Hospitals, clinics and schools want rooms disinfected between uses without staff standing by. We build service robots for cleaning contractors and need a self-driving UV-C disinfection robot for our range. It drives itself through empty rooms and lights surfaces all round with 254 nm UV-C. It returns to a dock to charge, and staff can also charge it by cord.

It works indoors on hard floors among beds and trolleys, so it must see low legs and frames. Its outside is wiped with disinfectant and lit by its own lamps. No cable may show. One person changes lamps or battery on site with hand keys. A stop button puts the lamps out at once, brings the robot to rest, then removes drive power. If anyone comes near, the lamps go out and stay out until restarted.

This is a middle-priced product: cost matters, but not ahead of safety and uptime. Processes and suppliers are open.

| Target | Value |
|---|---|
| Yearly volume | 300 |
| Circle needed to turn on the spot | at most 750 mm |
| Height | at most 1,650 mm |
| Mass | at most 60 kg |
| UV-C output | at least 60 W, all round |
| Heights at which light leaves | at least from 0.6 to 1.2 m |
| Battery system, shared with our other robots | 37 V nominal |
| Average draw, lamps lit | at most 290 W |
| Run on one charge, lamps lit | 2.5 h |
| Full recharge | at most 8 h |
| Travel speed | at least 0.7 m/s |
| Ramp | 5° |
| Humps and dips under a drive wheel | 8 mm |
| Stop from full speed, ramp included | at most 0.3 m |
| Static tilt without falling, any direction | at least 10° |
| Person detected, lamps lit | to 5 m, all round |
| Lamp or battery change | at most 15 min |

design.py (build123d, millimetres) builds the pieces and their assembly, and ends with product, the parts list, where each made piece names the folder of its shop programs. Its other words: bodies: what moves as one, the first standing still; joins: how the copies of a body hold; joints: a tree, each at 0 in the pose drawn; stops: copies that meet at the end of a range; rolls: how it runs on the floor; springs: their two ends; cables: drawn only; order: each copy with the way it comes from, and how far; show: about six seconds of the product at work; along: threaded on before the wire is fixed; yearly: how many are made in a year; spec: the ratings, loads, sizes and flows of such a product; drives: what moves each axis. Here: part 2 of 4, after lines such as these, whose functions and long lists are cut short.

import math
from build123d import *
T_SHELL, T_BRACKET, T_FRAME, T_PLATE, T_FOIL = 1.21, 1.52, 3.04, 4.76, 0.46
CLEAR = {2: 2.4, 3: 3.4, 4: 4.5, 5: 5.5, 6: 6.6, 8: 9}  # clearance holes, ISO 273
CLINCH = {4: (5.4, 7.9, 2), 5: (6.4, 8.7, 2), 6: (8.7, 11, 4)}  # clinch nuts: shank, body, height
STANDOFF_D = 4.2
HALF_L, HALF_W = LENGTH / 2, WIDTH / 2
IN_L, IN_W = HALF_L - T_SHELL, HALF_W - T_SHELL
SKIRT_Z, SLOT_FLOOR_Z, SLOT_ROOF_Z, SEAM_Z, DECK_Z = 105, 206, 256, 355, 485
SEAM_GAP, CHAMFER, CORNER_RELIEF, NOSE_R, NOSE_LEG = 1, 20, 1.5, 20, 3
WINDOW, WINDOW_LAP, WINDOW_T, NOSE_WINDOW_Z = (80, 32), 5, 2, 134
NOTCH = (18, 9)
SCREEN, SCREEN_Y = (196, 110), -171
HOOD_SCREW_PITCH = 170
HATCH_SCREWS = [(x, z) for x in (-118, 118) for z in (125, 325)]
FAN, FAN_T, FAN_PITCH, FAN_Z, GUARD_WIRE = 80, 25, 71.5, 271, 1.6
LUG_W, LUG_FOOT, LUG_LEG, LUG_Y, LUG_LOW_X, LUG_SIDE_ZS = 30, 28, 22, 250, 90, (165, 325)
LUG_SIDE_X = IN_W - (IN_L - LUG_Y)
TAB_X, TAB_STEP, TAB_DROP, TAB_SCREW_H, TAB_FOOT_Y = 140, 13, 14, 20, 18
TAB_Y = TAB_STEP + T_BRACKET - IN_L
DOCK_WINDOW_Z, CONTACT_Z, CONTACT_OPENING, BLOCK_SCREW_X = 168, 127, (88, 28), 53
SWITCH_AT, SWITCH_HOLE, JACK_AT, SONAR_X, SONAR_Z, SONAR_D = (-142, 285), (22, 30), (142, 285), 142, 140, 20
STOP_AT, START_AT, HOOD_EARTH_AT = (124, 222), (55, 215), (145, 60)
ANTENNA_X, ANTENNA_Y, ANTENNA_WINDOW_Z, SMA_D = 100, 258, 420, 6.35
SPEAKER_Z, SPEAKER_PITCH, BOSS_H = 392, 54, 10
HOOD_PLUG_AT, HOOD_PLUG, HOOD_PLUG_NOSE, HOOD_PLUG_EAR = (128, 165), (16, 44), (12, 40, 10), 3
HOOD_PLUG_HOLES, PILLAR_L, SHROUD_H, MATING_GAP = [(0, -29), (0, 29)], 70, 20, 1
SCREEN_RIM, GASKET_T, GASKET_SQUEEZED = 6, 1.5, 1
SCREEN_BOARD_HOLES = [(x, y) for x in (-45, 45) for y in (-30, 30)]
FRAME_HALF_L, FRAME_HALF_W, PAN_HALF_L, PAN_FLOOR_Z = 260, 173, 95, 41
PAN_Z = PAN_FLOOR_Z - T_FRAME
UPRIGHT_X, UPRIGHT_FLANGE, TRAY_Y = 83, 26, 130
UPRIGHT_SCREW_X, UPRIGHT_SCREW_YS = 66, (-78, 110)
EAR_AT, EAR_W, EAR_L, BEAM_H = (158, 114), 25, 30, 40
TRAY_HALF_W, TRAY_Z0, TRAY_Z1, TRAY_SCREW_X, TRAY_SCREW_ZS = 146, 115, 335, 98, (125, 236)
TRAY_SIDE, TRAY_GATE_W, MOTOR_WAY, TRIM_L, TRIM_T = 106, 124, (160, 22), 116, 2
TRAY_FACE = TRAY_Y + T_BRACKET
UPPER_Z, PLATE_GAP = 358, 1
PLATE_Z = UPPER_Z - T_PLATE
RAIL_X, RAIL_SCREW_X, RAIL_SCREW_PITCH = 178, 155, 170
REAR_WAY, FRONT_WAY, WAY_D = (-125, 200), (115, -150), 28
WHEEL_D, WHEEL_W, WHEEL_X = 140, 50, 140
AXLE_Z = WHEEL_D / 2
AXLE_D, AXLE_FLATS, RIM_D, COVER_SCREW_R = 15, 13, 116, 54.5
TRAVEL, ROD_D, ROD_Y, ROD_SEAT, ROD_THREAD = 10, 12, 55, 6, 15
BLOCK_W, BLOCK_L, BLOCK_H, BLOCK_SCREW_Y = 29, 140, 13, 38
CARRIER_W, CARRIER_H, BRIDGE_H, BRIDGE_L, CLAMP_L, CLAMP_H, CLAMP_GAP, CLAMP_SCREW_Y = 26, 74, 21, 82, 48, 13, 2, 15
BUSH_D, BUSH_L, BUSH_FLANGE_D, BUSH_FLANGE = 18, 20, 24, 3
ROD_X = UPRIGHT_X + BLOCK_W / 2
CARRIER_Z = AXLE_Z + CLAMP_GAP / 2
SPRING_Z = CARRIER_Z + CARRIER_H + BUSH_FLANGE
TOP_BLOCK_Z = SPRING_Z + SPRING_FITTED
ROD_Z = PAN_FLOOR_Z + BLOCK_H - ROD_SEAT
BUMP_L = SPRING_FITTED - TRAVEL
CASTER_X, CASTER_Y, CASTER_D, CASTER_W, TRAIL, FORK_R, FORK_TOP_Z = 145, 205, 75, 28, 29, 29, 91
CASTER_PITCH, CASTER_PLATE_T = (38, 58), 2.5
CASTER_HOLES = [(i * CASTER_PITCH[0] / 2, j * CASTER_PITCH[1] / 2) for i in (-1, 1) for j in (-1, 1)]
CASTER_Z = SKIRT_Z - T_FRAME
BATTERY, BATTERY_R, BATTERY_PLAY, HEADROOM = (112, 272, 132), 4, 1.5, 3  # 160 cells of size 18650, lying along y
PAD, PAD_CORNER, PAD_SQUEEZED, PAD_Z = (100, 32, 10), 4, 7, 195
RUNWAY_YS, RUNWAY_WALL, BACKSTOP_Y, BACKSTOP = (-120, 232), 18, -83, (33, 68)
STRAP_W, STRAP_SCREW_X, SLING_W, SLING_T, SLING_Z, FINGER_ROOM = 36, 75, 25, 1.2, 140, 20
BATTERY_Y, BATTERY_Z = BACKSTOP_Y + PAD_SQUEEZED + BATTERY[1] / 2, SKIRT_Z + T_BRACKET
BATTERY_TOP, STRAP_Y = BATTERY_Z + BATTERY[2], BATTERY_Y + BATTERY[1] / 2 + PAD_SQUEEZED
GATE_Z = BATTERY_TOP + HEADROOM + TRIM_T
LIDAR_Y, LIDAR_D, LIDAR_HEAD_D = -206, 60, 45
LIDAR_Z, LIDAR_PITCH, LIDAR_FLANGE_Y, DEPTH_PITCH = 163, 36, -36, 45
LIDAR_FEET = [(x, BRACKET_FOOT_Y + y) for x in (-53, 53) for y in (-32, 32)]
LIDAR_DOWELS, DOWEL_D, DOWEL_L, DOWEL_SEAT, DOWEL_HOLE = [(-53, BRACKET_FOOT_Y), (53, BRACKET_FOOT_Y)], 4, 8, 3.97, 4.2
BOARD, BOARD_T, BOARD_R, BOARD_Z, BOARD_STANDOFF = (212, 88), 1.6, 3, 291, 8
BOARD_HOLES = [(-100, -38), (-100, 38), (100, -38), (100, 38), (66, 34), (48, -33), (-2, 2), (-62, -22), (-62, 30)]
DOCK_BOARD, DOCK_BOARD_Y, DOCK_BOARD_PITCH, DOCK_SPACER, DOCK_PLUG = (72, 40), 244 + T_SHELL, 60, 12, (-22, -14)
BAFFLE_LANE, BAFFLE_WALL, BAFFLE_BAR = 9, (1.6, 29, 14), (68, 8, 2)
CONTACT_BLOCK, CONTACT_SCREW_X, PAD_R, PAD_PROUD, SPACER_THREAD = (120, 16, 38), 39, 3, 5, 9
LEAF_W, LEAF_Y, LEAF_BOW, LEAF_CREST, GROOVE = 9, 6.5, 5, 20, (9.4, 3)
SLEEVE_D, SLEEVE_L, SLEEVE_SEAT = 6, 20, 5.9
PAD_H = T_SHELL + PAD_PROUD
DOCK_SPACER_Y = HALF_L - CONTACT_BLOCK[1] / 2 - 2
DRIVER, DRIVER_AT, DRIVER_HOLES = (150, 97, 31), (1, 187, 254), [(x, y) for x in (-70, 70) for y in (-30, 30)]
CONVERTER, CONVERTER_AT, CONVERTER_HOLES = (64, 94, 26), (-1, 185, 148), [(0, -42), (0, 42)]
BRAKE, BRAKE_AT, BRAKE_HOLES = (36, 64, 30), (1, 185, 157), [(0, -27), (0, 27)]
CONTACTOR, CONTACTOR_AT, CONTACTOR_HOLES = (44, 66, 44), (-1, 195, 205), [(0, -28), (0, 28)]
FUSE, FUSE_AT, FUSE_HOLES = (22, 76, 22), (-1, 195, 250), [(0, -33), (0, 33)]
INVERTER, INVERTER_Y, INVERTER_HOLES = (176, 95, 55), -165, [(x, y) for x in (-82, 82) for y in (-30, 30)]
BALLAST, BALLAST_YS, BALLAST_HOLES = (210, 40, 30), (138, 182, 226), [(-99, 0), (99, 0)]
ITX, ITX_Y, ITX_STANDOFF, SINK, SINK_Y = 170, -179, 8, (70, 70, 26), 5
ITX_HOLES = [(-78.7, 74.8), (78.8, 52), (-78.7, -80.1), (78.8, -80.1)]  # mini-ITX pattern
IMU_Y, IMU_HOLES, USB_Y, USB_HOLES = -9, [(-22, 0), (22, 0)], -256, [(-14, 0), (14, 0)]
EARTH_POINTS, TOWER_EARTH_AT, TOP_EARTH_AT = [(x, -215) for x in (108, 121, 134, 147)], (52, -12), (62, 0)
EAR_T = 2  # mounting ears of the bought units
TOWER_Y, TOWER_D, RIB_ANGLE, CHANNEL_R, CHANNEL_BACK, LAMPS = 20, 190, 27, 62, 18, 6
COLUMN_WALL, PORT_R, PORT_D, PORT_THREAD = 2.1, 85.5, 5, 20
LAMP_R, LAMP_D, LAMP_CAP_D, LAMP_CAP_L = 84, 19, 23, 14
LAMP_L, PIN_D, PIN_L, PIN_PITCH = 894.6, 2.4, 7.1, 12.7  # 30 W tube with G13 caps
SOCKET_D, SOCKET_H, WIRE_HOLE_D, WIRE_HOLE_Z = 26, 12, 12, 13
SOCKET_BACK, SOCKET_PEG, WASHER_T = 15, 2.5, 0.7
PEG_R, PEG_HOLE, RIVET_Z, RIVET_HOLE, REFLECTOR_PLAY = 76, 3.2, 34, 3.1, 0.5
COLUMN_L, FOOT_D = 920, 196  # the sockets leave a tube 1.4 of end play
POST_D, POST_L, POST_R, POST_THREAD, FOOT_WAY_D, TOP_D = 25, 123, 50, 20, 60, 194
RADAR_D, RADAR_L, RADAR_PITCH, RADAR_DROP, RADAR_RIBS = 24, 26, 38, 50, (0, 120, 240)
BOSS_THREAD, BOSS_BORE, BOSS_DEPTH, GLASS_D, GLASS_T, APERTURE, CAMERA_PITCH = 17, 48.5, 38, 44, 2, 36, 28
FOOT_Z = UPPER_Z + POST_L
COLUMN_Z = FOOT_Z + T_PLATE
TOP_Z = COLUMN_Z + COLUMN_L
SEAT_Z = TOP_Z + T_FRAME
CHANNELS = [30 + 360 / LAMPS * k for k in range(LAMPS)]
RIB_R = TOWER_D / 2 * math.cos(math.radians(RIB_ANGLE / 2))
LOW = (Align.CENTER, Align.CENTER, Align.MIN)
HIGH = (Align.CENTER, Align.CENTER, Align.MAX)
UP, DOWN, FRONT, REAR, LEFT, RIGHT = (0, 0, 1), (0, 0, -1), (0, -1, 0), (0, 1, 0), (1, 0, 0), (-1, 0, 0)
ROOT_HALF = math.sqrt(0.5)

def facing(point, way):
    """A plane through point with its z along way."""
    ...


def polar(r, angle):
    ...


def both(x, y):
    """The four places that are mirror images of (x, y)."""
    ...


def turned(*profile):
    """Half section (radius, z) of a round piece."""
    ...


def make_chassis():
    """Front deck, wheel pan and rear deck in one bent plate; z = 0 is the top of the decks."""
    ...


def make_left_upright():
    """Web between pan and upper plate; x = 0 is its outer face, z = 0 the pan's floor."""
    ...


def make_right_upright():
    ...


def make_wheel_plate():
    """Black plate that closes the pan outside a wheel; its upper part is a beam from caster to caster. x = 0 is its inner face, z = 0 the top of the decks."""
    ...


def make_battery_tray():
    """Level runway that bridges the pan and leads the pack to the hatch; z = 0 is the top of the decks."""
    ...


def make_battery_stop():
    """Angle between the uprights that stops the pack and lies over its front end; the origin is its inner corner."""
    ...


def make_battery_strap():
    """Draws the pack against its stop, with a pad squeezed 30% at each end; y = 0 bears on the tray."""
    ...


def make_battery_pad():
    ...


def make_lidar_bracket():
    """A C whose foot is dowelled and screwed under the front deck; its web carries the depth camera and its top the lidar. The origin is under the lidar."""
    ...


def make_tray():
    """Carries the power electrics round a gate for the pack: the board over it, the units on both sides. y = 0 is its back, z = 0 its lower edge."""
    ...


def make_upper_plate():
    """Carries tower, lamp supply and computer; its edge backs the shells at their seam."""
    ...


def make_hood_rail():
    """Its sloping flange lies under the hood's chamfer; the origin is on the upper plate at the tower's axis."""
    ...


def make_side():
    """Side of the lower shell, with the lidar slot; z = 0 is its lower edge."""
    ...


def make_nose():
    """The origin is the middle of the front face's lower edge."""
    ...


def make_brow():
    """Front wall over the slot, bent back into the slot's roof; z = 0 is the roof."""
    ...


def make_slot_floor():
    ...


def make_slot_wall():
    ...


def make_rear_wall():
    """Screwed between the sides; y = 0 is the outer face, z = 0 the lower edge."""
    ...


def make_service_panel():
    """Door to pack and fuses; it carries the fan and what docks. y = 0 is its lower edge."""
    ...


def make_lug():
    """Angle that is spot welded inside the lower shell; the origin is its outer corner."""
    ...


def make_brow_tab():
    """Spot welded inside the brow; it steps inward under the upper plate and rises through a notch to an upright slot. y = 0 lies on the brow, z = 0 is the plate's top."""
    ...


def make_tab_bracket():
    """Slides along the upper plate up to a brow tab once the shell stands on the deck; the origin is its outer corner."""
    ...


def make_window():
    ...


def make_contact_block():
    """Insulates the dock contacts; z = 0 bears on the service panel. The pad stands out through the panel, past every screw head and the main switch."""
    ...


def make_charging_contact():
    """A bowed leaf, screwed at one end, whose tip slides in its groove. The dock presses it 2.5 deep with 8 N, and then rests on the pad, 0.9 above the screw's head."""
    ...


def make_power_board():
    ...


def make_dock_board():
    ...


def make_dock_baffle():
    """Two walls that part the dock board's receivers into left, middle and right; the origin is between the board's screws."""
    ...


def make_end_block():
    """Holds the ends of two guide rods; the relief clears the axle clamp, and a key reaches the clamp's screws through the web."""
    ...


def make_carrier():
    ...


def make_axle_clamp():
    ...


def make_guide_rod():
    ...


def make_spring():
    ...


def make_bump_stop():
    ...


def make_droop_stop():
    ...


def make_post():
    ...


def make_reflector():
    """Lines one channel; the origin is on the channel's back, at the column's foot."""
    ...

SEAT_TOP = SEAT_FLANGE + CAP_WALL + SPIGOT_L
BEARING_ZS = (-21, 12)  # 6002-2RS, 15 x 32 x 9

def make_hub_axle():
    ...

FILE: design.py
def make_hub_stator():
    """Laminated core with 27 teeth, on a web."""
    with BuildPart() as stator:
        revolve(turned((9.5, -7), (14, -7), (14, -1.5), (29, -1.5), (29, -12), (46.5, -12), (46.5, 12), (29, 12), (29, 1.5), (14, 1.5), (14, 7), (9.5, 7)), Axis.Z)
        with PolarLocations(46, 27):
            Box(8, 2, 24, mode=Mode.SUBTRACT)
    return stator.part


def make_hub_winding():
    """The coil heads on one face of the stator."""
    with BuildPart() as winding:
        revolve(turned((31, 0), (35, 0), (35, 2), (31, 2)), Axis.Z)
        with PolarLocations(39, 27):
            Box(10, 6.5, 4.5, align=LOW)
    return winding.part


def make_hub_sensor_board():
    with BuildPart() as board:
        Cylinder(28.5, BOARD_T, align=LOW)
        Hole(15)
        with Locations((0, 0, BOARD_T)), PolarLocations(25, 4, 0, 160):
            Box(4, 5, 3, align=LOW)  # three Hall sensors and the encoder's read head
    return board.part


def make_hub_magnets():
    """Steel ring with 30 magnets."""
    with BuildPart() as magnets:
        revolve(turned((47, -12), (51, -12), (51, 12), (47, 12)), Axis.Z)
        with PolarLocations(47, 30):
            Box(4, 0.8, 24, mode=Mode.SUBTRACT)
    return magnets.part


def make_hub_cup():
    rim = RIM_D / 2
    with BuildPart() as cup:
        revolve(turned((0, 22), (11, 22), (11, 21), (16, 21), (16, 12), (20, 12), (20, 19), (51, 19), (51, -18), (rim, -18), (rim, 24), (50, 24), (47, 22), (24, 22), (21, 24.5), (0, 24.5)), Axis.Z)
        with Locations((0, 0, -18)), PolarLocations(COVER_SCREW_R, 6):
            Hole(3 / 2, 8)
    return cup.part


def make_hub_cover():
    with BuildPart() as cover:
        revolve(turned((11, -23), (RIM_D / 2, -23), (RIM_D / 2, -18), (51, -18), (51, -17), (48, -17), (48, -19), (20, -19), (20, -12), (16, -12), (16, -21), (11, -21)), Axis.Z)
        with PolarLocations(COVER_SCREW_R, 6):
            Hole(CLEAR[3] / 2)
    return cover.part


def make_tyre():
    with BuildPart() as tyre:
        Cylinder(WHEEL_D / 2, WHEEL_W)
        fillet(tyre.edges().filter_by(GeomType.CIRCLE), 9)
        Hole(RIM_D / 2)
    return tyre.part


def make_ring(bore, d, height):
    with BuildPart() as ring:
        Cylinder(d / 2, height, align=LOW)
        Hole(bore / 2)
    return ring.part


# ---------------------------------------------------------------- bought: caster (the origin is on the floor under the swivel; the wheel trails toward +y)

def make_caster_plate():
    with BuildPart() as plate:
        with BuildSketch(Plane.XY.offset(CASTER_Z)):
            RectangleRounded(54, 74, 8)
            with Locations(*CASTER_HOLES):
                Circle(CLEAR[6] / 2, mode=Mode.SUBTRACT)
        extrude(amount=-CASTER_PLATE_T)
        revolve(turned((0, CASTER_Z - CASTER_PLATE_T), (0, FORK_TOP_Z - 7), (15, FORK_TOP_Z - 7), (15, FORK_TOP_Z - 3.05), (6, FORK_TOP_Z - 3.05), (6, FORK_TOP_Z + 0.05),
                       (22, FORK_TOP_Z + 0.05), (22, CASTER_Z - CASTER_PLATE_T)), Axis.Z)  # ball races and kingpin
    return plate.part


def make_caster_fork():
    axle, leg, back = CASTER_D / 2, CASTER_W / 2 + 5, TRAIL + 19
    with BuildPart() as fork:
        for grow, top, mode in ((0, FORK_TOP_Z, Mode.ADD), (-3, FORK_TOP_Z - 3, Mode.SUBTRACT)):
            with BuildSketch(Plane.XY.offset(top)):
                Circle(FORK_R + grow)
                shoulder = polar(FORK_R + grow, 35)
                Polygon(shoulder, (leg + grow, TRAIL + 1), (leg + grow, back - grow), (-leg - grow, back - grow), (-leg - grow, TRAIL + 1), (-shoulder[0], shoulder[1]), align=None)
            extrude(amount=axle - 13 - top, mode=mode)
        with BuildSketch(Plane.YZ):
            with BuildLine():
                Polyline((TRAIL - 7, axle - 13), (TRAIL - 7, 0), (-FORK_R - 1, 0), (-FORK_R - 1, FORK_TOP_Z - 13))
                RadiusArc((-FORK_R - 1, FORK_TOP_Z - 13), (TRAIL - 7, axle - 13), 140)
            make_face()
            Polygon((FORK_R - 2, FORK_TOP_Z + 1), (FORK_R - 2, FORK_TOP_Z), (back, FORK_TOP_Z - 8), (back, FORK_TOP_Z + 1), align=None)
        extrude(amount=FORK_R + 1, both=True, mode=Mode.SUBTRACT)
        with Locations((0, 0, FORK_TOP_Z)):
            Hole(6.05, 4)
        with BuildSketch(Plane.YZ):
            with Locations((TRAIL, axle)):
                RegularPolygon(7.5, 6)  # head and nut of the axle bolt
        extrude(amount=leg + 4, both=True)
        with Locations((0, TRAIL, axle)):
            Box(CASTER_W + 4, 16, 16, mode=Mode.SUBTRACT)
            Cylinder(4, 2 * leg, rotation=(0, 90, 0))
    return fork.part


def make_caster_wheel():
    with BuildPart() as wheel:
        Cylinder(CASTER_D / 2, CASTER_W)
        fillet(wheel.edges().filter_by(GeomType.CIRCLE), 11)
        with Locations((0, 0, -CASTER_W / 2), (0, 0, CASTER_W / 2)):
            Cylinder(23, 4, mode=Mode.SUBTRACT)
        Cylinder(10, CASTER_W + 3.8)
        Hole(4.05)
    return wheel.part


# ---------------------------------------------------------------- bought: lamps and sensors

def make_lamp_tube():
    with BuildPart() as tube:
        with Locations((0, 0, LAMP_CAP_L / 2)):
            Cylinder(LAMP_D / 2, LAMP_L - LAMP_CAP_L, align=LOW)
        Hole(LAMP_D / 2 - 1, LAMP_L)
    return tube.part


def make_lamp_cap():
    """G13 cap."""
    with BuildPart() as cap:
        Cylinder(LAMP_CAP_D / 2, LAMP_CAP_L, align=LOW)
        with Locations((0, 0, LAMP_CAP_L)):
            Hole(LAMP_D / 2 + 0.05, LAMP_CAP_L / 2)
        with GridLocations(0, PIN_PITCH, 1, 2):
            Cylinder(PIN_D / 2, PIN_L, align=HIGH)
    return cap.part


def make_lamp_socket():
    """G13 rotary socket with flying leads: the pins slide in along the slot from +x, and lock by a quarter turn."""
    with BuildPart() as socket:
        Cylinder(SOCKET_D / 2, SOCKET_H, align=LOW)
        with Locations((-SOCKET_BACK, 0)):
            Box(3, 6, WIRE_HOLE_Z + 3, align=(Align.MIN, Align.CENTER, Align.MIN))  # outlet of the leads, in line with the column's grommet
        with Locations((PEG_R - LAMP_R, 0)):
            Cylinder(1.5, SOCKET_PEG, align=HIGH)
        with BuildSketch(Plane.XY.offset(SOCKET_H)):
            Circle(PIN_PITCH / 2 + PIN_D / 2 + 0.05)
            Circle(PIN_PITCH / 2 - PIN_D / 2 - 0.05, mode=Mode.SUBTRACT)
            with Locations(*both(1.4, PIN_PITCH / 2 + 1.15)):
                Circle(0.6, mode=Mode.SUBTRACT)  # the contact springs click behind the pins
            with Locations((4, 0)):
                Rectangle(20, 3.2)
        extrude(amount=-PIN_L - 0.4, mode=Mode.SUBTRACT)
        Hole(3 / 2, 4)
    return socket.part


def make_lidar():
    with BuildPart() as lidar:
        top = SLOT_FLOOR_Z + 2 - LIDAR_Z
        revolve(turned((0, 0), (LIDAR_D / 2, 0), (LIDAR_D / 2, top), (LIDAR_HEAD_D / 2, top), (LIDAR_HEAD_D / 2, top + 40), (LIDAR_HEAD_D / 2 - 3, top + 43), (0, top + 43)), Axis.Z)
        with Locations((0, LIDAR_D / 2, 15)):
            Box(18, 8, 8)  # data and supply sockets
        with GridLocations(LIDAR_PITCH, LIDAR_PITCH, 2, 2):
            Hole(3 / 2, 6)
    return lidar.part


def make_depth_camera():
    with BuildPart() as camera:
        with BuildSketch():
            SlotOverall(78, 25)
        extrude(amount=23)
        with GridLocations(DEPTH_PITCH, 0, 2, 1):
            Hole(3 / 2, 6)
        with Locations((0, 0, 23)), GridLocations(25, 0, 3, 1):
            Hole(5, 1)
    return camera.part


def make_camera():
    with BuildPart() as camera:
        with BuildSketch():
            RectangleRounded(32, 32, 2)
            with GridLocations(CAMERA_PITCH, CAMERA_PITCH, 2, 2):
                Circle(1.1, mode=Mode.SUBTRACT)
        extrude(amount=BOARD_T)
        Box(17, 17, 8, align=LOW)
        Cylinder(7, 21, align=LOW)
        Box(9, 5, 5, align=HIGH)
    return camera.part


def make_disc(d, height):
    with BuildPart() as disc:
        Cylinder(d / 2, height, align=LOW)
    return disc.part


def make_sonar():
    """Ultrasonic sensor in its rubber sleeve, whose bead snaps behind the wall."""
    with BuildPart() as sonar:
        revolve(turned((0, -20), (SONAR_D / 2 - 1, -20), (SONAR_D / 2, -18), (SONAR_D / 2, -5), (SONAR_D / 2 + 0.5, -T_SHELL), (SONAR_D / 2, -T_SHELL),
                       (SONAR_D / 2, 0), (12, 0), (11, 1.5), (8, 1.5), (8, 1), (0, 1)), Axis.Z)
    return sonar.part


def make_person_radar():
    """Its body passes through a rib of the column, with its sockets inside; z = 0 bears on the rib. The face stands 4 proud, so the hood passes over it."""
    with BuildPart() as radar:
        with BuildSketch():
            SlotCenterToCenter(RADAR_PITCH, 8)
            with GridLocations(RADAR_PITCH, 0, 2, 1):
                Circle(CLEAR[3] / 2, mode=Mode.SUBTRACT)
        extrude(amount=EAR_T)
        body = RADAR_D / 2 - 0.2
        revolve(turned((0, -RADAR_L), (body - 1, -RADAR_L), (body, 1 - RADAR_L), (body, 0), (14, 0), (14, 3), (13, 4), (0, 4)), Axis.Z)
    return radar.part


def make_screen():
    """7 inch panel behind a cover glass; z = 0 is the rim that bears on the gasket."""
    with BuildPart() as screen:
        with BuildSketch():
            RectangleRounded(*SCREEN, 2)
        extrude(amount=T_SHELL + GASKET_SQUEEZED)
        Box(SCREEN[0] + 2 * SCREEN_RIM, SCREEN[1] + 2 * SCREEN_RIM, BOSS_H - GASKET_SQUEEZED, align=HIGH)
    return screen.part


# ---------------------------------------------------------------- bought: electrics

def make_unit(size, holes, screw, plugs, fins=0):
    """A cased unit on a base with two ears. plugs: (x, y, width) of its sockets, which stand 6 above the lid."""
    length, width, height = size
    ears_on_x = max(abs(x) for x, y in holes) > max(abs(y) for x, y in holes)
    case = (length - 24, width) if ears_on_x else (length, width - 22)
    with BuildPart() as unit:
        with BuildSketch():
            RectangleRounded(length, width, 3)
            with Locations(*holes):
                Circle(CLEAR[screw] / 2, mode=Mode.SUBTRACT)
        extrude(amount=EAR_T)
        with BuildSketch():
            RectangleRounded(*case, 3)
        extrude(amount=height)
        if fins:
            with Locations((0, 0, height)), GridLocations(0, 6, 1, fins):
                Box(case[0], 3, 4, align=HIGH, mode=Mode.SUBTRACT)
        for x, y, wide in plugs:
            with Locations((x, y, height - 4)):
                Box(wide, 9, 4 + PLUG_H, align=LOW)
    return unit.part


PLUG_H = 6
DRIVER_PLUGS = {"power": (46, 22, 16), "bus": (28, 36, 12), "left": (-42, -14, 20), "right": (-42, 0, 20), "left encoder": (-42, -36, 14), "right encoder": (-42, 22, 14)}
CONVERTER_PLUGS = {"lead": (-14, -26, 20)}
BRAKE_PLUGS = {"coil": (0, 14, 10), "left motor": (-8, -14, 15), "right motor": (-8, 0, 15), "left": (9, -14, 13), "right": (9, 0, 13)}
CONTACTOR_PLUGS = {"in": (-15, -13, 9), "out": (-15, 0, 9), "coil": (-15, 13, 9)}
FUSE_PLUGS = {"in": (0, 18, 9), "out": (0, -18, 9)}
INVERTER_PLUGS = {"in": (-60, 30, 16), "out": (60, 30, 16), "earth": (60, -30, 9), "remote": (-60, -30, 9)}
BALLAST_PLUGS = {"in": (80, 0, 14), "on": (50, 0, 14), "lamp 1": (-80, -12, 9), "lamp 2": (-80, -4, 9), "lamp 3": (-80, 4, 9), "lamp 4": (-80, 12, 9)}
BATTERY_PLUGS = {"plus": (-30, 128), "minus": (-30, 119)}
ITX_PORTS = {"power": 60, "serial": 44, "imu": 14, "camera": 0, "lidar": -28, "depth": -46}  # along the rear edge
ITX_HEADERS = {"screen": (70, 20), "usb": (-70, 5), "left antenna": (70, 45), "right antenna": (-70, 35), "fan": (-48, -10)}


def make_battery():
    with BuildPart() as battery:
        Box(*BATTERY, align=LOW)
        fillet(battery.edges(), BATTERY_R)
        with Locations(*[(x, y, BATTERY[2]) for x, y in BATTERY_PLUGS.values()]):
            Cylinder(4, PLUG_H, align=LOW)
    return battery.part


def make_battery_sling():
    """Endless webbing that runs level round the pack and stands out behind it as a handle; y = 0 is the pack's front."""
    with BuildPart() as sling:
        with BuildSketch() as loop:
            Rectangle(BATTERY[0], BATTERY[1] + FINGER_ROOM, align=(Align.CENTER, Align.MIN))
            fillet(loop.vertices().group_by(Axis.Y)[0], BATTERY_R)
            fillet(loop.vertices().group_by(Axis.Y)[-1], FINGER_ROOM)
            inside = loop.face()
            offset(amount=SLING_T)
            add(inside, mode=Mode.SUBTRACT)
        extrude(amount=SLING_W / 2, both=True)
    return sling.part


def make_computer_board():
    with BuildPart() as board:
        with BuildSketch():
            Rectangle(ITX, ITX)
            with Locations(*ITX_HOLES):
                Circle(2, mode=Mode.SUBTRACT)
        extrude(amount=BOARD_T)
        with Locations((0, -62, BOARD_T)):
            Box(70, 32, 6, align=LOW)  # memory
        with Locations((58, -35, BOARD_T)):
            Box(30, 51, 5, align=LOW)  # solid-state drive
        with Locations(*[(-x, y, BOARD_T) for x, y in ITX_HEADERS.values()]):
            Box(8, 12, PLUG_H, align=LOW)
        with Locations(*[(-x, ITX / 2 - 10, BOARD_T) for x in ITX_PORTS.values()]):
            Box(13, 20, 22, align=LOW)
    return board.part


def make_computer_sink():
    with BuildPart() as sink:
        Box(*SINK[:2], 3, align=LOW)
        with GridLocations(6.2, 0, 12, 1):
            Box(1.6, *SINK[1:], align=LOW)
    return sink.part


def make_computer_fan():
    """Blows into the fins of the processor's heat sink."""
    with BuildPart() as fan:
        with BuildSketch():
            RectangleRounded(*SINK[:2], 4)
            Circle(SINK[0] / 2 - 2, mode=Mode.SUBTRACT)
        extrude(amount=15)
        with PolarLocations(0, 2, 0, 180):
            Box(SINK[0] - 2, 4, 2, align=LOW)  # struts
        Cylinder(13, 14, align=LOW)
        with Locations((0, 0, 8)), PolarLocations(21.5, 7):
            Box(19, 13, 1, rotation=(40, 0, 0))
    return fan.part


def make_screen_board():
    with BuildPart() as board:
        with BuildSketch():
            RectangleRounded(100, 70, 3)
            with Locations(*SCREEN_BOARD_HOLES):
                Circle(1.6, mode=Mode.SUBTRACT)
        extrude(amount=BOARD_T)
        with Locations((0, 0, BOARD_T)):
            Box(28, 28, 6, align=LOW)
            with Locations(*SCREEN_BOARD_PLUGS.values()):
                Box(10, 7, PLUG_H, align=LOW)
    return board.part


SCREEN_BOARD_PLUGS = {"panel": (42, 0), "link": (-42, 10), "power": (-28, 28), "speaker": (0, 28)}


def make_small_unit(case, holes):
    """A potted module between two ears."""
    with BuildPart() as unit:
        with BuildSketch():
            SlotCenterToCenter(2 * holes[1][0], 8)
            with Locations(*holes):
                Circle(CLEAR[3] / 2, mode=Mode.SUBTRACT)
        extrude(amount=EAR_T)
        Box(*case, align=LOW)
    return unit.part


def make_usb_port():
    with BuildPart() as port:
        add(make_small_unit((NOTCH[0] + 2, 24, 8), USB_HOLES))
        with Locations((0, -12, 3.5)):
            Box(7, 10, 2, mode=Mode.SUBTRACT)  # micro USB B
    return port.part


def make_speaker():
    with BuildPart() as speaker:
        with BuildSketch():
            SlotCenterToCenter(SPEAKER_PITCH, 10)
            with GridLocations(SPEAKER_PITCH, 0, 2, 1):
                Circle(CLEAR[4] / 2, mode=Mode.SUBTRACT)
        extrude(amount=EAR_T)
        revolve(turned((0, -3), (17, -BOSS_H + 0.5), (20, -BOSS_H + 0.5), (20, EAR_T), (11, 5), (11, 10), (0, 10)), Axis.Z)
    return speaker.part


def make_antenna():
    """Whip on an SMA bulkhead thread."""
    with BuildPart() as antenna:
        revolve(turned((0, -9), (SMA_D / 2, -9), (SMA_D / 2, 0), (5, 0), (5, 20), (4, 24), (3.5, 80), (2, 82), (0, 82)), Axis.Z)
    return antenna.part


def drawer_half(height):
    """Body and ears of one half of the hood's connector."""
    with BuildPart() as half:
        with BuildSketch():
            RectangleRounded(HOOD_PLUG[0], 2 * HOOD_PLUG_HOLES[1][1] + 12, 3)
            with Locations(*HOOD_PLUG_HOLES):
                Circle(CLEAR[4] / 2, mode=Mode.SUBTRACT)
        extrude(amount=HOOD_PLUG_EAR)
        Box(*HOOD_PLUG, height, align=LOW)
    return half.part


def make_hood_socket():
    """Fixed half of the blind-mate connector; the wires leave downward."""
    with BuildPart() as socket:
        add(drawer_half(SHROUD_H))
        Box(*HOOD_PLUG, 10, align=HIGH)
        with Locations((0, 0, SHROUD_H)):
            Box(HOOD_PLUG_NOSE[0] + 0.4, HOOD_PLUG_NOSE[1] + 0.4, HOOD_PLUG_NOSE[2], align=HIGH, mode=Mode.SUBTRACT)
        chamfer(socket.faces().sort_by(Axis.Z)[-1].inner_wires()[0].edges(), 1)
    return socket.part


def make_hood_plug():
    """Hangs under the deck and mates as the hood is set down; its insert floats 2 each way, and the earth pin leads."""
    body = SCREEN_Z - BOSS_H - (UPPER_Z + PILLAR_L + SHROUD_H + MATING_GAP)
    with BuildPart() as plug:
        add(drawer_half(body))
        with Locations((0, 0, body)):
            Box(*HOOD_PLUG_NOSE, align=LOW)
        chamfer(plug.edges().group_by(Axis.Z)[-1], 1.5)
    return plug.part


def make_fan():
    with BuildPart() as fan:
        with BuildSketch():
            RectangleRounded(FAN, FAN, 4)
            Circle(FAN / 2 - 2, mode=Mode.SUBTRACT)
            with GridLocations(FAN_PITCH, FAN_PITCH, 2, 2):
                Circle(CLEAR[4] / 2, mode=Mode.SUBTRACT)
        extrude(amount=FAN_T)
        with Locations((0, 0, 22)), PolarLocations(0, 2, 0, 180):
            Box(FAN - 2, 4, 3, align=LOW)  # struts
        with Locations((0, 0, 3)):
            Cylinder(15, 22, align=LOW)
        with Locations((0, 0, 11)), PolarLocations(25, 7):
            Box(22, 16, 1.2, rotation=(40, 0, 0))
    return fan.part


def make_fan_guard():
    with BuildPart() as guard:
        with BuildSketch():
            for r in (37, 28, 19, 10):
                Circle(r + GUARD_WIRE / 2)
                Circle(r - GUARD_WIRE / 2, mode=Mode.SUBTRACT)
            for angle in (45, -45):
                Rectangle(FAN_PITCH / ROOT_HALF, GUARD_WIRE, rotation=angle)
            with GridLocations(FAN_PITCH, FAN_PITCH, 2, 2):
                Circle(4)
                Circle(CLEAR[4] / 2, mode=Mode.SUBTRACT)
        extrude(amount=GUARD_WIRE)
    return guard.part


def make_stop_button():
    """22 mm body with two normally closed contacts."""
    with BuildPart() as button:
        revolve(turned((0, -42), (10, -42), (10, -14), (11, -14), (11, 0), (15, 0), (15, 8), (13, 12), (0, 12)), Axis.Z)
    return button.part


def make_stop_head():
    with BuildPart() as head:
        revolve(turned((0, 0), (8, 0), (8, 6), (20, 6), (20, 13), (17, 17), (0, 19)), Axis.Z)
    return head.part


def make_start_button():
    with BuildPart() as button:
        revolve(turned((0, -30), (8.5, -30), (8.5, -12), (9.5, -12), (9.5, 0), (11, 0), (10, 2), (7, 2), (7, 3), (0, 3)), Axis.Z)
    return button.part


def make_main_switch():
    with BuildPart() as switch:
        Box(*SWITCH_HOLE, 24, align=HIGH)
        Box(SWITCH_HOLE[0] + 4, SWITCH_HOLE[1] + 4, 1.5, align=LOW)
        with BuildSketch(Plane.YZ):
            Polygon((-12, 1.5), (12, 1.5), (12, 4), (0, 2.2), (-12, 2), align=None)
        extrude(amount=9, both=True)
        with Locations((0, 0, -T_SHELL - 0.05)), GridLocations(0, SWITCH_HOLE[1], 1, 2):
            Box(10, 1.2, 3, align=HIGH)  # latches
    return switch.part


def make_jack():
    with BuildPart() as jack:
        revolve(turned((0, -13), (3.25, -13), (3.25, -8), (4, -8), (4, 0), (5, 0), (5, 2), (2.8, 2), (2.8, -7), (1, -7), (1, 0), (0, 0)), Axis.Z)
    return jack.part


TERMINAL_T, TERMINAL_L, BARREL_Z = 0.8, 16, 2.1


def make_ring_terminal(d):
    """DIN 46234, for that screw; its barrel points to +y."""
    with BuildPart() as terminal:
        with BuildSketch():
            Circle(d)
            Rectangle(4, TERMINAL_L, align=(Align.CENTER, Align.MIN))
            Circle(d / 2 + 0.15, mode=Mode.SUBTRACT)
        extrude(amount=TERMINAL_T)
        with Locations(facing((0, TERMINAL_L, BARREL_Z), FRONT)):
            Cylinder(1.8, 6, align=LOW)
    return terminal.part


def make_grommet(hole, t, barb=1.5):
    """Open rubber grommet for that hole in a sheet from z = 0 to t; the barb goes in first."""
    r = hole / 2
    with BuildPart() as grommet:
        revolve(turned((r - 2.5, -2), (r + barb - 0.8, -2), (r + barb, 0), (r, 0), (r, t), (r + 1.5, t), (r + 1.5, t + 2), (r - 2.5, t + 2)), Axis.Z)
    return grommet.part


def make_edge_trim():
    """Rubber channel for the edges that cables and pack cross; z = 0 rests on the edge."""
    with BuildPart() as trim:
        with BuildSketch(Plane.YZ):
            with Locations((0, TRIM_T)):
                RectangleRounded(T_BRACKET + 2 * TRIM_T, 10, 1.5, align=(Align.CENTER, Align.MAX))
            Rectangle(T_BRACKET, 10, align=(Align.CENTER, Align.MAX), mode=Mode.SUBTRACT)
        extrude(amount=TRIM_L / 2, both=True)
    return trim.part


# ---------------------------------------------------------------- bought: fasteners and bushes

BUTTON_HEADS = {3: (5.7, 1.65, 2), 4: (7.6, 2.2, 2.5), 5: (9.5, 2.75, 3), 6: (10.5, 3.3, 4), 8: (14, 4.4, 5)}  # ISO 7380: head, height, key


def make_button_screw(d, length):
    head, height, key = BUTTON_HEADS[d]
    with BuildPart() as screw:
        with BuildSketch(Plane.XZ):
            with BuildLine():
                Polyline((head * 0.25, height), (0, height), (0, -length), (d * 0.4, -length), (d / 2, d * 0.1 - length), (d / 2, 0), (head / 2, 0), (head / 2, height * 0.15))
                RadiusArc((head / 2, height * 0.15), (head * 0.25, height), -head * 0.55)
            make_face()
        revolve(axis=Axis.Z)
        with BuildSketch(Plane.XY.offset(height)):
            RegularPolygon(key / 2, 6, major_radius=False)
        extrude(amount=-height * 0.6, mode=Mode.SUBTRACT)
    return screw.part


def make_cap_screw(d, length, head, key):
    """ISO 4762."""
    with BuildPart() as screw:
        revolve(turned((0, -length), (d * 0.4, -length), (d / 2, d * 0.1 - length), (d / 2, 0), (head / 2, 0), (head / 2, d * 0.9), (head / 2 - d * 0.1, d), (0, d)), Axis.Z)
        with BuildSketch(Plane.XY.offset(d)):
            RegularPolygon(key / 2, 6, major_radius=False)
        extrude(amount=-d * 0.55, mode=Mode.SUBTRACT)
    return screw.part


def make_nut(d, flats, height):
    with BuildPart() as nut:
        with BuildSketch():
            RegularPolygon(flats / 2, 6, major_radius=False)
            Circle(d / 2, mode=Mode.SUBTRACT)
        extrude(amount=height)
    return nut.part


def make_lock_nut(d, flats, hexagon, height):
    """ISO 10511, with a nylon ring in its collar."""
    with BuildPart() as nut:
        add(make_nut(d, flats, hexagon))
        revolve(turned((d / 2, hexagon), (flats * 0.47, hexagon), (flats * 0.4, height), (d / 2, height)), Axis.Z)
    return nut.part


def make_clinch_nut(d):
    shank, body, height = CLINCH[d]
    with BuildPart() as nut:
        revolve(turned((d / 2, -0.9), (shank / 2, -0.9), (shank / 2, 0), (body / 2, 0), (body / 2, height), (d / 2, height)), Axis.Z)
    return nut.part


def make_spacer(d, flats, length, stud):
    """Male-female hexagon spacer, tapped 2 d deep."""
    with BuildPart() as spacer:
        with BuildSketch():
            RegularPolygon(flats / 2, 6, major_radius=False)
        extrude(amount=length)
        Cylinder(d / 2, stud, align=HIGH)
        with Locations((0, 0, length)):
            Hole(d / 2, 2 * d)
    return spacer.part


def make_dowel():
    """ISO 2338."""
    with BuildPart() as dowel:
        Cylinder(DOWEL_D / 2, DOWEL_L, align=LOW)
        chamfer(dowel.edges().filter_by(GeomType.CIRCLE), 0.4)
    return dowel.part


def make_toothed_washer():
    """DIN 6798 A for M6, pressed flat."""
    with BuildPart() as washer:
        add(make_ring(6.4, 11, WASHER_T))
        with PolarLocations(5.5, 12):
            Box(2.4, 0.6, WASHER_T, align=LOW, mode=Mode.SUBTRACT)
    return washer.part


def make_rivet(grip):
    with BuildPart() as rivet:
        with BuildSketch(Plane.XZ):
            with BuildLine():
                Polyline((2.6, 0), (1.5, 0), (1.5, -grip), (2.6, -grip))
                RadiusArc((2.6, -grip), (0, -grip - 1.8), 2.8)
                Line((0, -grip - 1.8), (0, 1.8))
                RadiusArc((0, 1.8), (2.6, 0), 2.8)
            make_face()
        revolve(axis=Axis.Z)
    return rivet.part


def make_bush():
    """Flanged bronze bush, ISO 2795; z = 0 is under the flange."""
    bore, outer = ROD_D / 2 + 0.025, BUSH_D / 2 + 0.02  # runs on the rod, and is 0.04 tight in the carrier
    with BuildPart() as bush:
        revolve(turned((bore, BUSH_FLANGE - BUSH_L), (outer - 0.4, BUSH_FLANGE - BUSH_L), (outer, BUSH_FLANGE - BUSH_L + 0.4), (outer, 0), (BUSH_FLANGE_D / 2, 0),
                       (BUSH_FLANGE_D / 2, BUSH_FLANGE), (bore + 0.4, BUSH_FLANGE), (bore, BUSH_FLANGE - 0.4)), Axis.Z)
    return bush.part


# ---------------------------------------------------------------- hole patterns that two pieces share

CASTER_BOLTS = [(x + dx, y + dy) for x, y in both(CASTER_X, CASTER_Y) for dx, dy in CASTER_HOLES]
INNER_BOLTS, OUTER_BOLTS = (sorted((x, y) for x, y in CASTER_BOLTS if (abs(x) > CASTER_X) == outer) for outer in (False, True))
TRAY_UNITS = [(DRIVER_AT, DRIVER_HOLES), (BRAKE_AT, BRAKE_HOLES), (CONVERTER_AT, CONVERTER_HOLES), (CONTACTOR_AT, CONTACTOR_HOLES), (FUSE_AT, FUSE_HOLES)]
UNIT_PLACES = [Location(Plane(origin=(side * (TRAY_HALF_W - T_BRACKET), y, z), x_dir=(0, 0, side), z_dir=(-side, 0, 0))) for (side, y, z), holes in TRAY_UNITS]
UNIT_SCREWS = [place * Pos(x, y) for place, (_, holes) in zip(UNIT_PLACES, TRAY_UNITS) for x, y in holes]
RADAR_SEATS = [Rot(0, 0, a) * Pos(RIB_R, 0, COLUMN_L - RADAR_DROP) * Rot(0, 90, 0) for a in RADAR_RIBS]
TAB_FEET = [(x, TAB_Y + TAB_FOOT_Y) for x in (-TAB_X, TAB_X)]
BOARD_POSTS = [(-x, BOARD_Z + y) for x, y in BOARD_HOLES]
POSTS = [(x, TOWER_Y + y) for x, y in (polar(POST_R, a) for a in CHANNELS[::2])]

REAR_SCREWS = [(x, z) for x in (-LUG_SIDE_X, LUG_SIDE_X) for z in LUG_SIDE_ZS]
LEAF_SCREWS = [(-CONTACT_SCREW_X, LEAF_Y), (CONTACT_SCREW_X, -LEAF_Y)]
UPRIGHT_SCREWS = [(x, y) for x in (-UPRIGHT_SCREW_X, UPRIGHT_SCREW_X) for y in UPRIGHT_SCREW_YS]
RAIL_SCREWS = [(x, TOWER_Y + k * RAIL_SCREW_PITCH) for x in (RAIL_SCREW_X, -RAIL_SCREW_X) for k in (-1, 0, 1)]
LAMP_SUPPLY_SCREWS = [(x, INVERTER_Y + y) for x, y in INVERTER_HOLES] + [(x, at + y) for at in BALLAST_YS for x, y in BALLAST_HOLES]
ITX_POSTS = [(-x, ITX_Y + y) for x, y in ITX_HOLES]
IMU_SCREWS = [(x, IMU_Y + y) for x, y in IMU_HOLES]
USB_SCREWS = [(x, USB_Y + y) for x, y in USB_HOLES]
PILLARS = [(HOOD_PLUG_AT[0] + x, HOOD_PLUG_AT[1] + y) for x, y in HOOD_PLUG_HOLES]
ANTENNAS = [(side * ANTENNA_X, ANTENNA_Y) for side in (1, -1)]
PLATE_WAYS = [HOOD_PLUG_AT, REAR_WAY, FRONT_WAY, (-FRONT_WAY[0], FRONT_WAY[1]), (0, TOWER_Y)]


# ---------------------------------------------------------------- where the pieces stand

def at(point, way=UP):
    return Location(facing(point, way))


def on_rear(x, y, z):
    """Facing rearward, with the piece's y upward."""
    return Location(Plane(origin=(x, y, z), x_dir=RIGHT, z_dir=REAR))


FLIP = Rot(0, 180, 0)
SIDES = [Location(), Rot(0, 0, 180)]  # left, right
HUBS = [side * at((WHEEL_X, 0, AXLE_Z), LEFT) for side in SIDES]
MODULES = [side * Pos(ROD_X, 0) * Rot(0, 0, 90) for side in SIDES]
RODS = [module * Pos(x, 0) for module in MODULES for x in (-ROD_Y, ROD_Y)]
CASTERS = [Pos(x, y) * Rot(0, 0, 180 * (y > 0)) for x, y in both(CASTER_X, CASTER_Y)]
LOW_LUGS = [side * Pos(x, IN_L, SKIRT_Z) for side in SIDES for x in (-LUG_LOW_X, LUG_LOW_X)]  # on the rear wall, then on the nose
SIDE_LUGS = [Location(Plane(origin=(s * IN_W, IN_L, z), x_dir=(0, 0, -s), z_dir=FRONT)) for s in (1, -1) for z in LUG_SIDE_ZS]
LUGS = LOW_LUGS + SIDE_LUGS
TOWER = Pos(0, TOWER_Y)
LAMP_PLACES = [TOWER * Rot(0, 0, a) * Pos(LAMP_R, 0) for a in CHANNELS]
SOCKETS = [place * end for end in (Pos(0, 0, COLUMN_Z), Pos(0, 0, TOP_Z) * Rot(180, 0, 0)) for place in LAMP_PLACES]
RAILS = [TOWER * side * Pos(0, 0, UPPER_Z) for side in SIDES]
HOOD_SCREWS = [TOWER * side * at((HALF_W - CHAMFER / 2, k * HOOD_SCREW_PITCH, DECK_Z - CHAMFER / 2), (ROOT_HALF, 0, ROOT_HALF)) for side in SIDES for k in (-1, 0, 1)]
POWER_BOARD = on_rear(0, TRAY_Y + BOARD_STANDOFF, BOARD_Z)
DRIVER_PLACE, BRAKE_PLACE, CONVERTER_PLACE, CONTACTOR_PLACE, FUSE_PLACE = UNIT_PLACES
RADARS = [TOWER * Pos(0, 0, COLUMN_Z) * seat for seat in RADAR_SEATS]
INVERTER_PLACE = Pos(0, INVERTER_Y, UPPER_Z)
BALLAST_PLACES = [Pos(0, y, UPPER_Z) for y in BALLAST_YS]
COMPUTER = Pos(0, ITX_Y, PLATE_Z - ITX_STANDOFF) * FLIP
SCREEN_Z = DECK_Z - T_SHELL
CLAMP_Z = SCREEN_Z - BOSS_H - T_BRACKET
SCREEN_BOARD = Pos(0, SCREEN_Y, SCREEN_Z - BOSS_H - 8) * FLIP
CONTACTS = [on_rear(0, HALF_L + PAD_H - GROOVE[1], CONTACT_Z) * side * Pos(*LEAF_SCREWS[0]) for side in SIDES]
CONTACT_TERMINALS = [place * Pos(0, 0, -SLEEVE_L) * Rot(180, 0, 0) * Rot(0, 0, 90) for place in CONTACTS]
EARTHS = [*(Pos(x, y, UPPER_Z) for x, y in EARTH_POINTS), TOWER * at((*TOWER_EARTH_AT, FOOT_Z), DOWN), Pos(*HOOD_EARTH_AT, SCREEN_Z - BOSS_H) * FLIP,
          TOWER * Pos(*TOP_EARTH_AT, TOP_Z) * Rot(0, 0, 90) * FLIP]
COLUMN_SCREWS = [TOWER * end * Pos(*polar(PORT_R, 360 / LAMPS * k)) for end in (Pos(0, 0, FOOT_Z) * FLIP, Pos(0, 0, SEAT_Z)) for k in range(LAMPS)]
HOOD_SOCKET_PLACE, HOOD_PLUG_PLACE = Pos(*HOOD_PLUG_AT, UPPER_Z + PILLAR_L), Pos(*HOOD_PLUG_AT, SCREEN_Z - BOSS_H) * FLIP
DOCK_BOARD_Z = CONTACT_Z + CONTACT_BLOCK[2] / 2 + DOCK_SPACER
FAN_PLACE = on_rear(0, HALF_L, FAN_Z)
CAMERA_Z = SEAT_Z + SEAT_TOP

if __name__ == "__main__":
    m3x6, m3x10, m4x6, m4x8, m4x10 = (make_button_screw(d, length) for d, length in ((3, 6), (3, 10), (4, 6), (4, 8), (4, 10)))
    m3x8, m3x30, m4x35, m5x8, m5x10 = (make_button_screw(d, length) for d, length in ((3, 8), (3, 30), (4, 35), (5, 8), (5, 10)))
    m6x10, m6x14, m6x20, m8x20 = (make_button_screw(d, length) for d, length in ((6, 10), (6, 14), (6, 20), (8, 20)))
    m2x5, m6x35, m6x40 = make_cap_screw(2, 5, 3.8, 1.5), make_cap_screw(6, 35, 10, 5), make_cap_screw(6, 40, 10, 5)
    lock3, lock4, antenna_nut = make_lock_nut(3, 5.5, 2.4, 4), make_lock_nut(4, 7, 3.2, 5), make_nut(SMA_D, 8, 2)
    dowel, toothed_washer, sleeve = make_dowel(), make_toothed_washer(), make_ring(3.2, SLEEVE_D, SLEEVE_L)
    spacer, computer_spacer, pillar = make_spacer(3, 5.5, DOCK_SPACER, 6), make_spacer(3, 6, ITX_STANDOFF, 4), make_spacer(4, 7, PILLAR_L, 6)
    clinch4, clinch5, clinch6 = (make_clinch_nut(d) for d in (4, 5, 6))
    standoff8, weld_boss = make_ring(3, STANDOFF_D, 8), make_ring(4, 10, BOSS_H)
    wheel_plate, pad, lug, window, rail, contact = make_wheel_plate(), make_battery_pad(), make_lug(), make_window(), make_hood_rail(), make_charging_contact()
    end_block, carrier, axle_clamp, rod, bush = make_end_block(), make_carrier(), make_axle_clamp(), make_guide_rod(), make_bush()
    spring, bump_stop, droop_stop = make_spring(), make_bump_stop(), make_droop_stop()
    axle, stator, winding, sensor_board = make_hub_axle(), make_hub_stator(), make_hub_winding(), make_hub_sensor_board()
    magnets, cup, cover, tyre = make_hub_magnets(), make_hub_cup(), make_hub_cover(), make_tyre()
    inner_ring, outer_ring = make_ring(AXLE_D, 20.4, 9), make_ring(20.5, 32, 9)
    caster_plate, caster_fork, caster_wheel = make_caster_plate(), make_caster_fork(), make_caster_wheel()
    post, reflector, rivet, socket, tube, lamp_cap = make_post(), make_reflector(), make_rivet(COLUMN_WALL + T_FOIL), make_lamp_socket(), make_lamp_tube(), make_lamp_cap()
    ballast, sonar, antenna, side_panel = make_unit(BALLAST, BALLAST_HOLES, 4, BALLAST_PLUGS.values()), make_sonar(), make_antenna(), make_side()
    plate_grommet, trim, brow_tab, tab_bracket, radar = make_grommet(WAY_D, T_PLATE), make_edge_trim(), make_brow_tab(), make_tab_bracket(), make_person_radar()
    wire_grommet, terminal3, terminal4 = make_grommet(WIRE_HOLE_D, COLUMN_WALL + T_FOIL, 0.6), make_ring_terminal(3), make_ring_terminal(4)

    assembly = Compound(children=[
        Pos(0, 0, SKIRT_Z) * make_chassis(),  # Chassis-1
        Pos(UPRIGHT_X, 0, PAN_FLOOR_Z) * make_left_upright(),  # Left upright-1
        Pos(-UPRIGHT_X, 0, PAN_FLOOR_Z) * make_right_upright(),  # Right upright-1
        Pos(0, 0, SKIRT_Z) * make_battery_tray(),  # Battery tray-1
        Pos(0, BACKSTOP_Y, BATTERY_TOP + HEADROOM) * make_battery_stop(),  # Battery stop-1
        *[side * at((UPRIGHT_X - T_FRAME, y, TOP_BLOCK_Z + BLOCK_H / 2), RIGHT) * clinch6 for side in SIDES for y in (-BLOCK_SCREW_Y, BLOCK_SCREW_Y)],  # Upright nut
        *[at((x, y, PLATE_Z - T_FRAME), DOWN) * clinch5 for x, y in UPRIGHT_SCREWS],  # Frame nut
        *[at((x, y, CASTER_Z), DOWN) * clinch5 for x, y in both(*EAR_AT)],  # Frame nut
        *[at((x, TRAY_Y - T_FRAME, z), FRONT) * clinch4 for x in (-TRAY_SCREW_X, TRAY_SCREW_X) for z in TRAY_SCREW_ZS],  # Flange nut
        *[side * Pos(FRAME_HALF_W, 0, SKIRT_Z) * wheel_plate for side in SIDES],  # Wheel plate
        *[Pos(x, y, SKIRT_Z + T_FRAME) * m5x10 for x, y in both(*EAR_AT)],  # Wheel plate screw

        *[module * Pos(0, 0, PAN_FLOOR_Z) * end_block for module in MODULES],  # End block
        *[module * Pos(0, 0, TOP_BLOCK_Z + BLOCK_H) * FLIP * end_block for module in MODULES],  # End block
        *[place * Pos(0, 0, ROD_Z) * rod for place in RODS],  # Guide rod
        *[place * Pos(0, 0, PAN_Z) * FLIP * m6x20 for place in RODS],  # Rod screw
        *[place * Pos(0, 0, TOP_BLOCK_Z + BLOCK_H) * m6x20 for place in RODS],  # Rod screw
        *[side * at((UPRIGHT_X + BLOCK_W, y, TOP_BLOCK_Z + BLOCK_H / 2), LEFT) * m6x40 for side in SIDES for y in (-BLOCK_SCREW_Y, BLOCK_SCREW_Y)],  # Block screw
        *[place * Pos(0, 0, PAN_FLOOR_Z + BLOCK_H) * droop_stop for place in RODS],  # Droop stop
        *[place * Pos(0, 0, TOP_BLOCK_Z - BUMP_L) * bump_stop for place in RODS],  # Bump stop
        *[place * Pos(0, 0, SPRING_Z) * spring for place in RODS],  # Spring
        *[module * Pos(0, 0, CARRIER_Z) * carrier for module in MODULES],  # Carrier
        *[place * Pos(0, 0, CARRIER_Z + CARRIER_H) * bush for place in RODS],  # Bush
        *[place * Pos(0, 0, CARRIER_Z) * FLIP * bush for place in RODS],  # Bush
        *[module * Pos(0, 0, CARRIER_Z - CLAMP_GAP) * axle_clamp for module in MODULES],  # Axle clamp
        *[module * Pos(x, 0, CARRIER_Z + BRIDGE_H) * m6x35 for module in MODULES for x in (-CLAMP_SCREW_Y, CLAMP_SCREW_Y)],  # Clamp screw

        *[hub * axle for hub in HUBS],  # Hub axle
        *[hub * stator for hub in HUBS],  # Hub stator
        *[hub * end * Pos(0, 0, 12) * winding for hub in HUBS for end in (Location(), Rot(180, 0, 0))],  # Hub winding
        *[hub * FLIP * Pos(0, 0, 1.5) * sensor_board for hub in HUBS],  # Hub encoder board
        *[hub * Pos(0, 0, z) * inner_ring for hub in HUBS for z in BEARING_ZS],  # Hub bearing inner ring
        *[hub * Pos(0, 0, z) * outer_ring for hub in HUBS for z in BEARING_ZS],  # Hub bearing outer ring
        *[hub * magnets for hub in HUBS],  # Hub rotor
        *[hub * cup for hub in HUBS],  # Hub cup
        *[hub * cover for hub in HUBS],  # Hub cover
        *[hub * Pos(*polar(COVER_SCREW_R, 60 * k), -23) * FLIP * m3x10 for hub in HUBS for k in range(6)],  # Hub cover screw
        *[hub * tyre for hub in HUBS],  # Tyre

        *[place * caster_plate for place in CASTERS],  # Caster plate
        *[place * caster_fork for place in CASTERS],  # Caster fork
        *[place * at((0, TRAIL, CASTER_D / 2), LEFT) * caster_wheel for place in CASTERS],  # Caster wheel
        *[at((x, y, CASTER_Z - CASTER_PLATE_T), DOWN) * m6x14 for x, y in INNER_BOLTS],  # Caster screw
        *[at((x, y, CASTER_Z - CASTER_PLATE_T), DOWN) * m6x14 for x, y in OUTER_BOLTS],  # Beam screw
        *[Pos(x, y, SKIRT_Z) * clinch6 for x, y in INNER_BOLTS],  # Caster nut
        *[Pos(x, y, SKIRT_Z + T_FRAME) * clinch6 for x, y in OUTER_BOLTS],  # Caster nut

        *[at((0, y, PAD_Z), way) * pad for y, way in ((BACKSTOP_Y, REAR), (STRAP_Y, FRONT))],  # Battery pad
        Pos(0, BATTERY_Y, BATTERY_Z) * make_battery(),  # Battery-1
        Pos(0, BATTERY_Y - BATTERY[1] / 2, SLING_Z) * make_battery_sling(),  # Battery sling-1
        Pos(0, TRAY_FACE, PAD_Z) * make_battery_strap(),  # Battery strap-1
        *[at((x, TRAY_Y, PAD_Z), FRONT) * clinch5 for x in (-STRAP_SCREW_X, STRAP_SCREW_X)],  # Strap nut
        *[at((x, TRAY_FACE + T_FRAME, PAD_Z), REAR) * m5x10 for x in (-STRAP_SCREW_X, STRAP_SCREW_X)],  # Strap screw

        Pos(0, LIDAR_Y, LIDAR_Z) * make_lidar_bracket(),  # Lidar bracket-1
        Pos(0, LIDAR_Y, LIDAR_Z) * make_lidar(),  # Lidar-1
        *[at((x, LIDAR_Y + y, LIDAR_Z - T_FRAME), DOWN) * m3x8 for x, y in both(LIDAR_PITCH / 2, LIDAR_PITCH / 2)],  # Lidar screw
        at((0, LIDAR_Y + LIDAR_FLANGE_Y, NOSE_WINDOW_Z), FRONT) * make_depth_camera(),  # Depth camera-1
        *[at((x, LIDAR_Y + LIDAR_FLANGE_Y + T_FRAME, NOSE_WINDOW_Z), REAR) * m3x8 for x in (-DEPTH_PITCH / 2, DEPTH_PITCH / 2)],  # Depth camera screw
        *[Pos(x, LIDAR_Y + y, CASTER_Z - T_FRAME) * dowel for x, y in LIDAR_DOWELS],  # Bracket dowel
        *[Pos(x, LIDAR_Y + y, SKIRT_Z) * clinch4 for x, y in LIDAR_FEET],  # Bracket nut
        *[at((x, LIDAR_Y + y, CASTER_Z - T_FRAME), DOWN) * m4x10 for x, y in LIDAR_FEET],  # Bracket screw

        Pos(0, TRAY_Y, TRAY_Z0) * make_tray(),  # Tray-1
        *[place * Pos(0, 0, -T_BRACKET) * FLIP * clinch4 for place in UNIT_SCREWS],  # Tray nut
        *[at((x, TRAY_Y, z), REAR) * standoff8 for x, z in BOARD_POSTS],  # Tray standoff
        *[at((0, TRAY_Y + T_BRACKET / 2, z), way) * trim for z, way in ((TRAY_Z1, UP), (GATE_Z, DOWN))],  # Edge trim
        POWER_BOARD * make_power_board(),  # Power board-1
        *[POWER_BOARD * Pos(x, y, BOARD_T) * m3x6 for x, y in BOARD_HOLES],  # Power board screw
        DRIVER_PLACE * make_unit(DRIVER, DRIVER_HOLES, 4, DRIVER_PLUGS.values(), 7),  # Motor driver-1
        CONVERTER_PLACE * make_unit(CONVERTER, CONVERTER_HOLES, 4, CONVERTER_PLUGS.values(), 7),  # Converter-1
        CONTACTOR_PLACE * make_unit(CONTACTOR, CONTACTOR_HOLES, 4, CONTACTOR_PLUGS.values()),  # Contactor-1
        FUSE_PLACE * make_unit(FUSE, FUSE_HOLES, 4, FUSE_PLUGS.values()),  # Main fuse-1
        BRAKE_PLACE * make_unit(BRAKE, BRAKE_HOLES, 4, BRAKE_PLUGS.values()),  # Brake relay-1
        *[place * Pos(0, 0, EAR_T) * m4x6 for place in UNIT_SCREWS],  # Unit screw
        *[at((x, TRAY_FACE, z), REAR) * m4x8 for x in (-TRAY_SCREW_X, TRAY_SCREW_X) for z in TRAY_SCREW_ZS],  # Tray screw

        *[Pos(x, 0, SKIRT_Z) * side_panel for x in (IN_W, -HALF_W)],  # Side
        Pos(0, -HALF_L, SKIRT_Z) * make_nose(),  # Nose-1
        Pos(0, 0, SLOT_ROOF_Z) * make_brow(),  # Brow-1
        Pos(0, 0, SLOT_FLOOR_Z - T_SHELL) * make_slot_floor(),  # Slot floor-1
        Pos(0, 0, SLOT_FLOOR_Z) * make_slot_wall(),  # Slot wall-1
        Pos(0, HALF_L, SKIRT_Z) * make_rear_wall(),  # Rear wall-1
        *[place * lug for place in LUGS],  # Lug
        *[place * Pos(0, LUG_Y - IN_L, T_BRACKET) * clinch5 for place in LUGS],  # Lug nut
        *[place * Pos(0, LUG_Y - IN_L, -T_FRAME) * FLIP * m5x10 for place in LOW_LUGS],  # Shell screw
        *[Pos(x, -IN_L, UPPER_Z) * brow_tab for x, y in TAB_FEET],  # Brow tab
        *[Pos(x, TAB_Y, UPPER_Z) * tab_bracket for x, y in TAB_FEET],  # Tab bracket
        *[at((x, TAB_Y + T_BRACKET, UPPER_Z + TAB_SCREW_H), REAR) * clinch5 for x, y in TAB_FEET],  # Tab nut
        *[Pos(x, y, UPPER_Z + T_BRACKET) * m5x8 for x, y in TAB_FEET],  # Tab screw
        *[at((x, TAB_Y - T_BRACKET, UPPER_Z + TAB_SCREW_H), FRONT) * m5x8 for x, y in TAB_FEET],  # Tab screw
        *[at((x, HALF_L, z), REAR) * m5x8 for x, z in REAR_SCREWS],  # Rear wall screw
        at((0, -IN_L, NOSE_WINDOW_Z), REAR) * window,  # Window-1
        at((0, HALF_L, DOCK_WINDOW_Z), FRONT) * window,  # Window-2
        on_rear(0, HALF_L, CONTACT_Z) * make_contact_block(),  # Contact block-1
        *[at((x, HALF_L + T_SHELL, CONTACT_Z), REAR) * m4x10 for x in (-BLOCK_SCREW_X, BLOCK_SCREW_X)],  # Contact block screw
        *[place * contact for place in CONTACTS],  # Charging contact
        *[place * FLIP * sleeve for place in CONTACTS],  # Contact sleeve
        *[place * Pos(0, 0, T_FOIL) * m3x30 for place in CONTACTS],  # Contact screw
        *[place * terminal3 for place in CONTACT_TERMINALS],  # Contact terminal
        *[place * Pos(0, 0, TERMINAL_T) * lock3 for place in CONTACT_TERMINALS],  # Contact nut
        *[Pos(x, DOCK_SPACER_Y, DOCK_BOARD_Z - DOCK_SPACER) * spacer for x in (-DOCK_BOARD_PITCH / 2, DOCK_BOARD_PITCH / 2)],  # Spacer
        Pos(0, DOCK_BOARD_Y, DOCK_BOARD_Z) * make_dock_board(),  # Dock board-1
        Pos(0, DOCK_SPACER_Y, DOCK_BOARD_Z + BOARD_T) * make_dock_baffle(),  # Dock baffle-1
        *[Pos(x, DOCK_SPACER_Y, DOCK_BOARD_Z + BOARD_T + BAFFLE_BAR[2]) * m3x8 for x in (-DOCK_BOARD_PITCH / 2, DOCK_BOARD_PITCH / 2)],  # Dock board screw
        *[on_rear(x, HALF_L, SONAR_Z) * sonar for x in (SONAR_X, -SONAR_X)],  # Ultrasonic sensor
        on_rear(SWITCH_AT[0], HALF_L, SWITCH_AT[1]) * make_main_switch(),  # Main switch-1
        on_rear(JACK_AT[0], HALF_L, JACK_AT[1]) * make_jack(),  # Charge socket-1
        at((JACK_AT[0], IN_L, JACK_AT[1]), FRONT) * make_nut(8, 13, 4),  # Socket nut-1
        *[at((x, IN_L, z), FRONT) * clinch4 for x, z in HATCH_SCREWS],  # Panel nut
        on_rear(0, HALF_L, SKIRT_Z) * make_service_panel(),  # Service panel-1
        *[at((x, HALF_L + T_SHELL, z), REAR) * m4x6 for x, z in HATCH_SCREWS],  # Panel screw
        FAN_PLACE * FLIP * make_fan(),  # Fan-1
        FAN_PLACE * FLIP * Pos(0, 0, FAN_T) * make_fan_guard(),  # Fan guard-1
        *[FAN_PLACE * Pos(x, y, T_SHELL) * m4x35 for x, y in both(FAN_PITCH / 2, FAN_PITCH / 2)],  # Fan screw
        *[FAN_PLACE * FLIP * Pos(x, y, FAN_T + GUARD_WIRE) * lock4 for x, y in both(FAN_PITCH / 2, FAN_PITCH / 2)],  # Fan nut

        Pos(0, 0, PLATE_Z) * make_upper_plate(),  # Upper plate-1
        *[Pos(x, y, UPPER_Z) * m5x10 for x, y in UPRIGHT_SCREWS],  # Upper plate screw
        *[Pos(x, y, PLATE_Z) * plate_grommet for x, y in PLATE_WAYS],  # Grommet
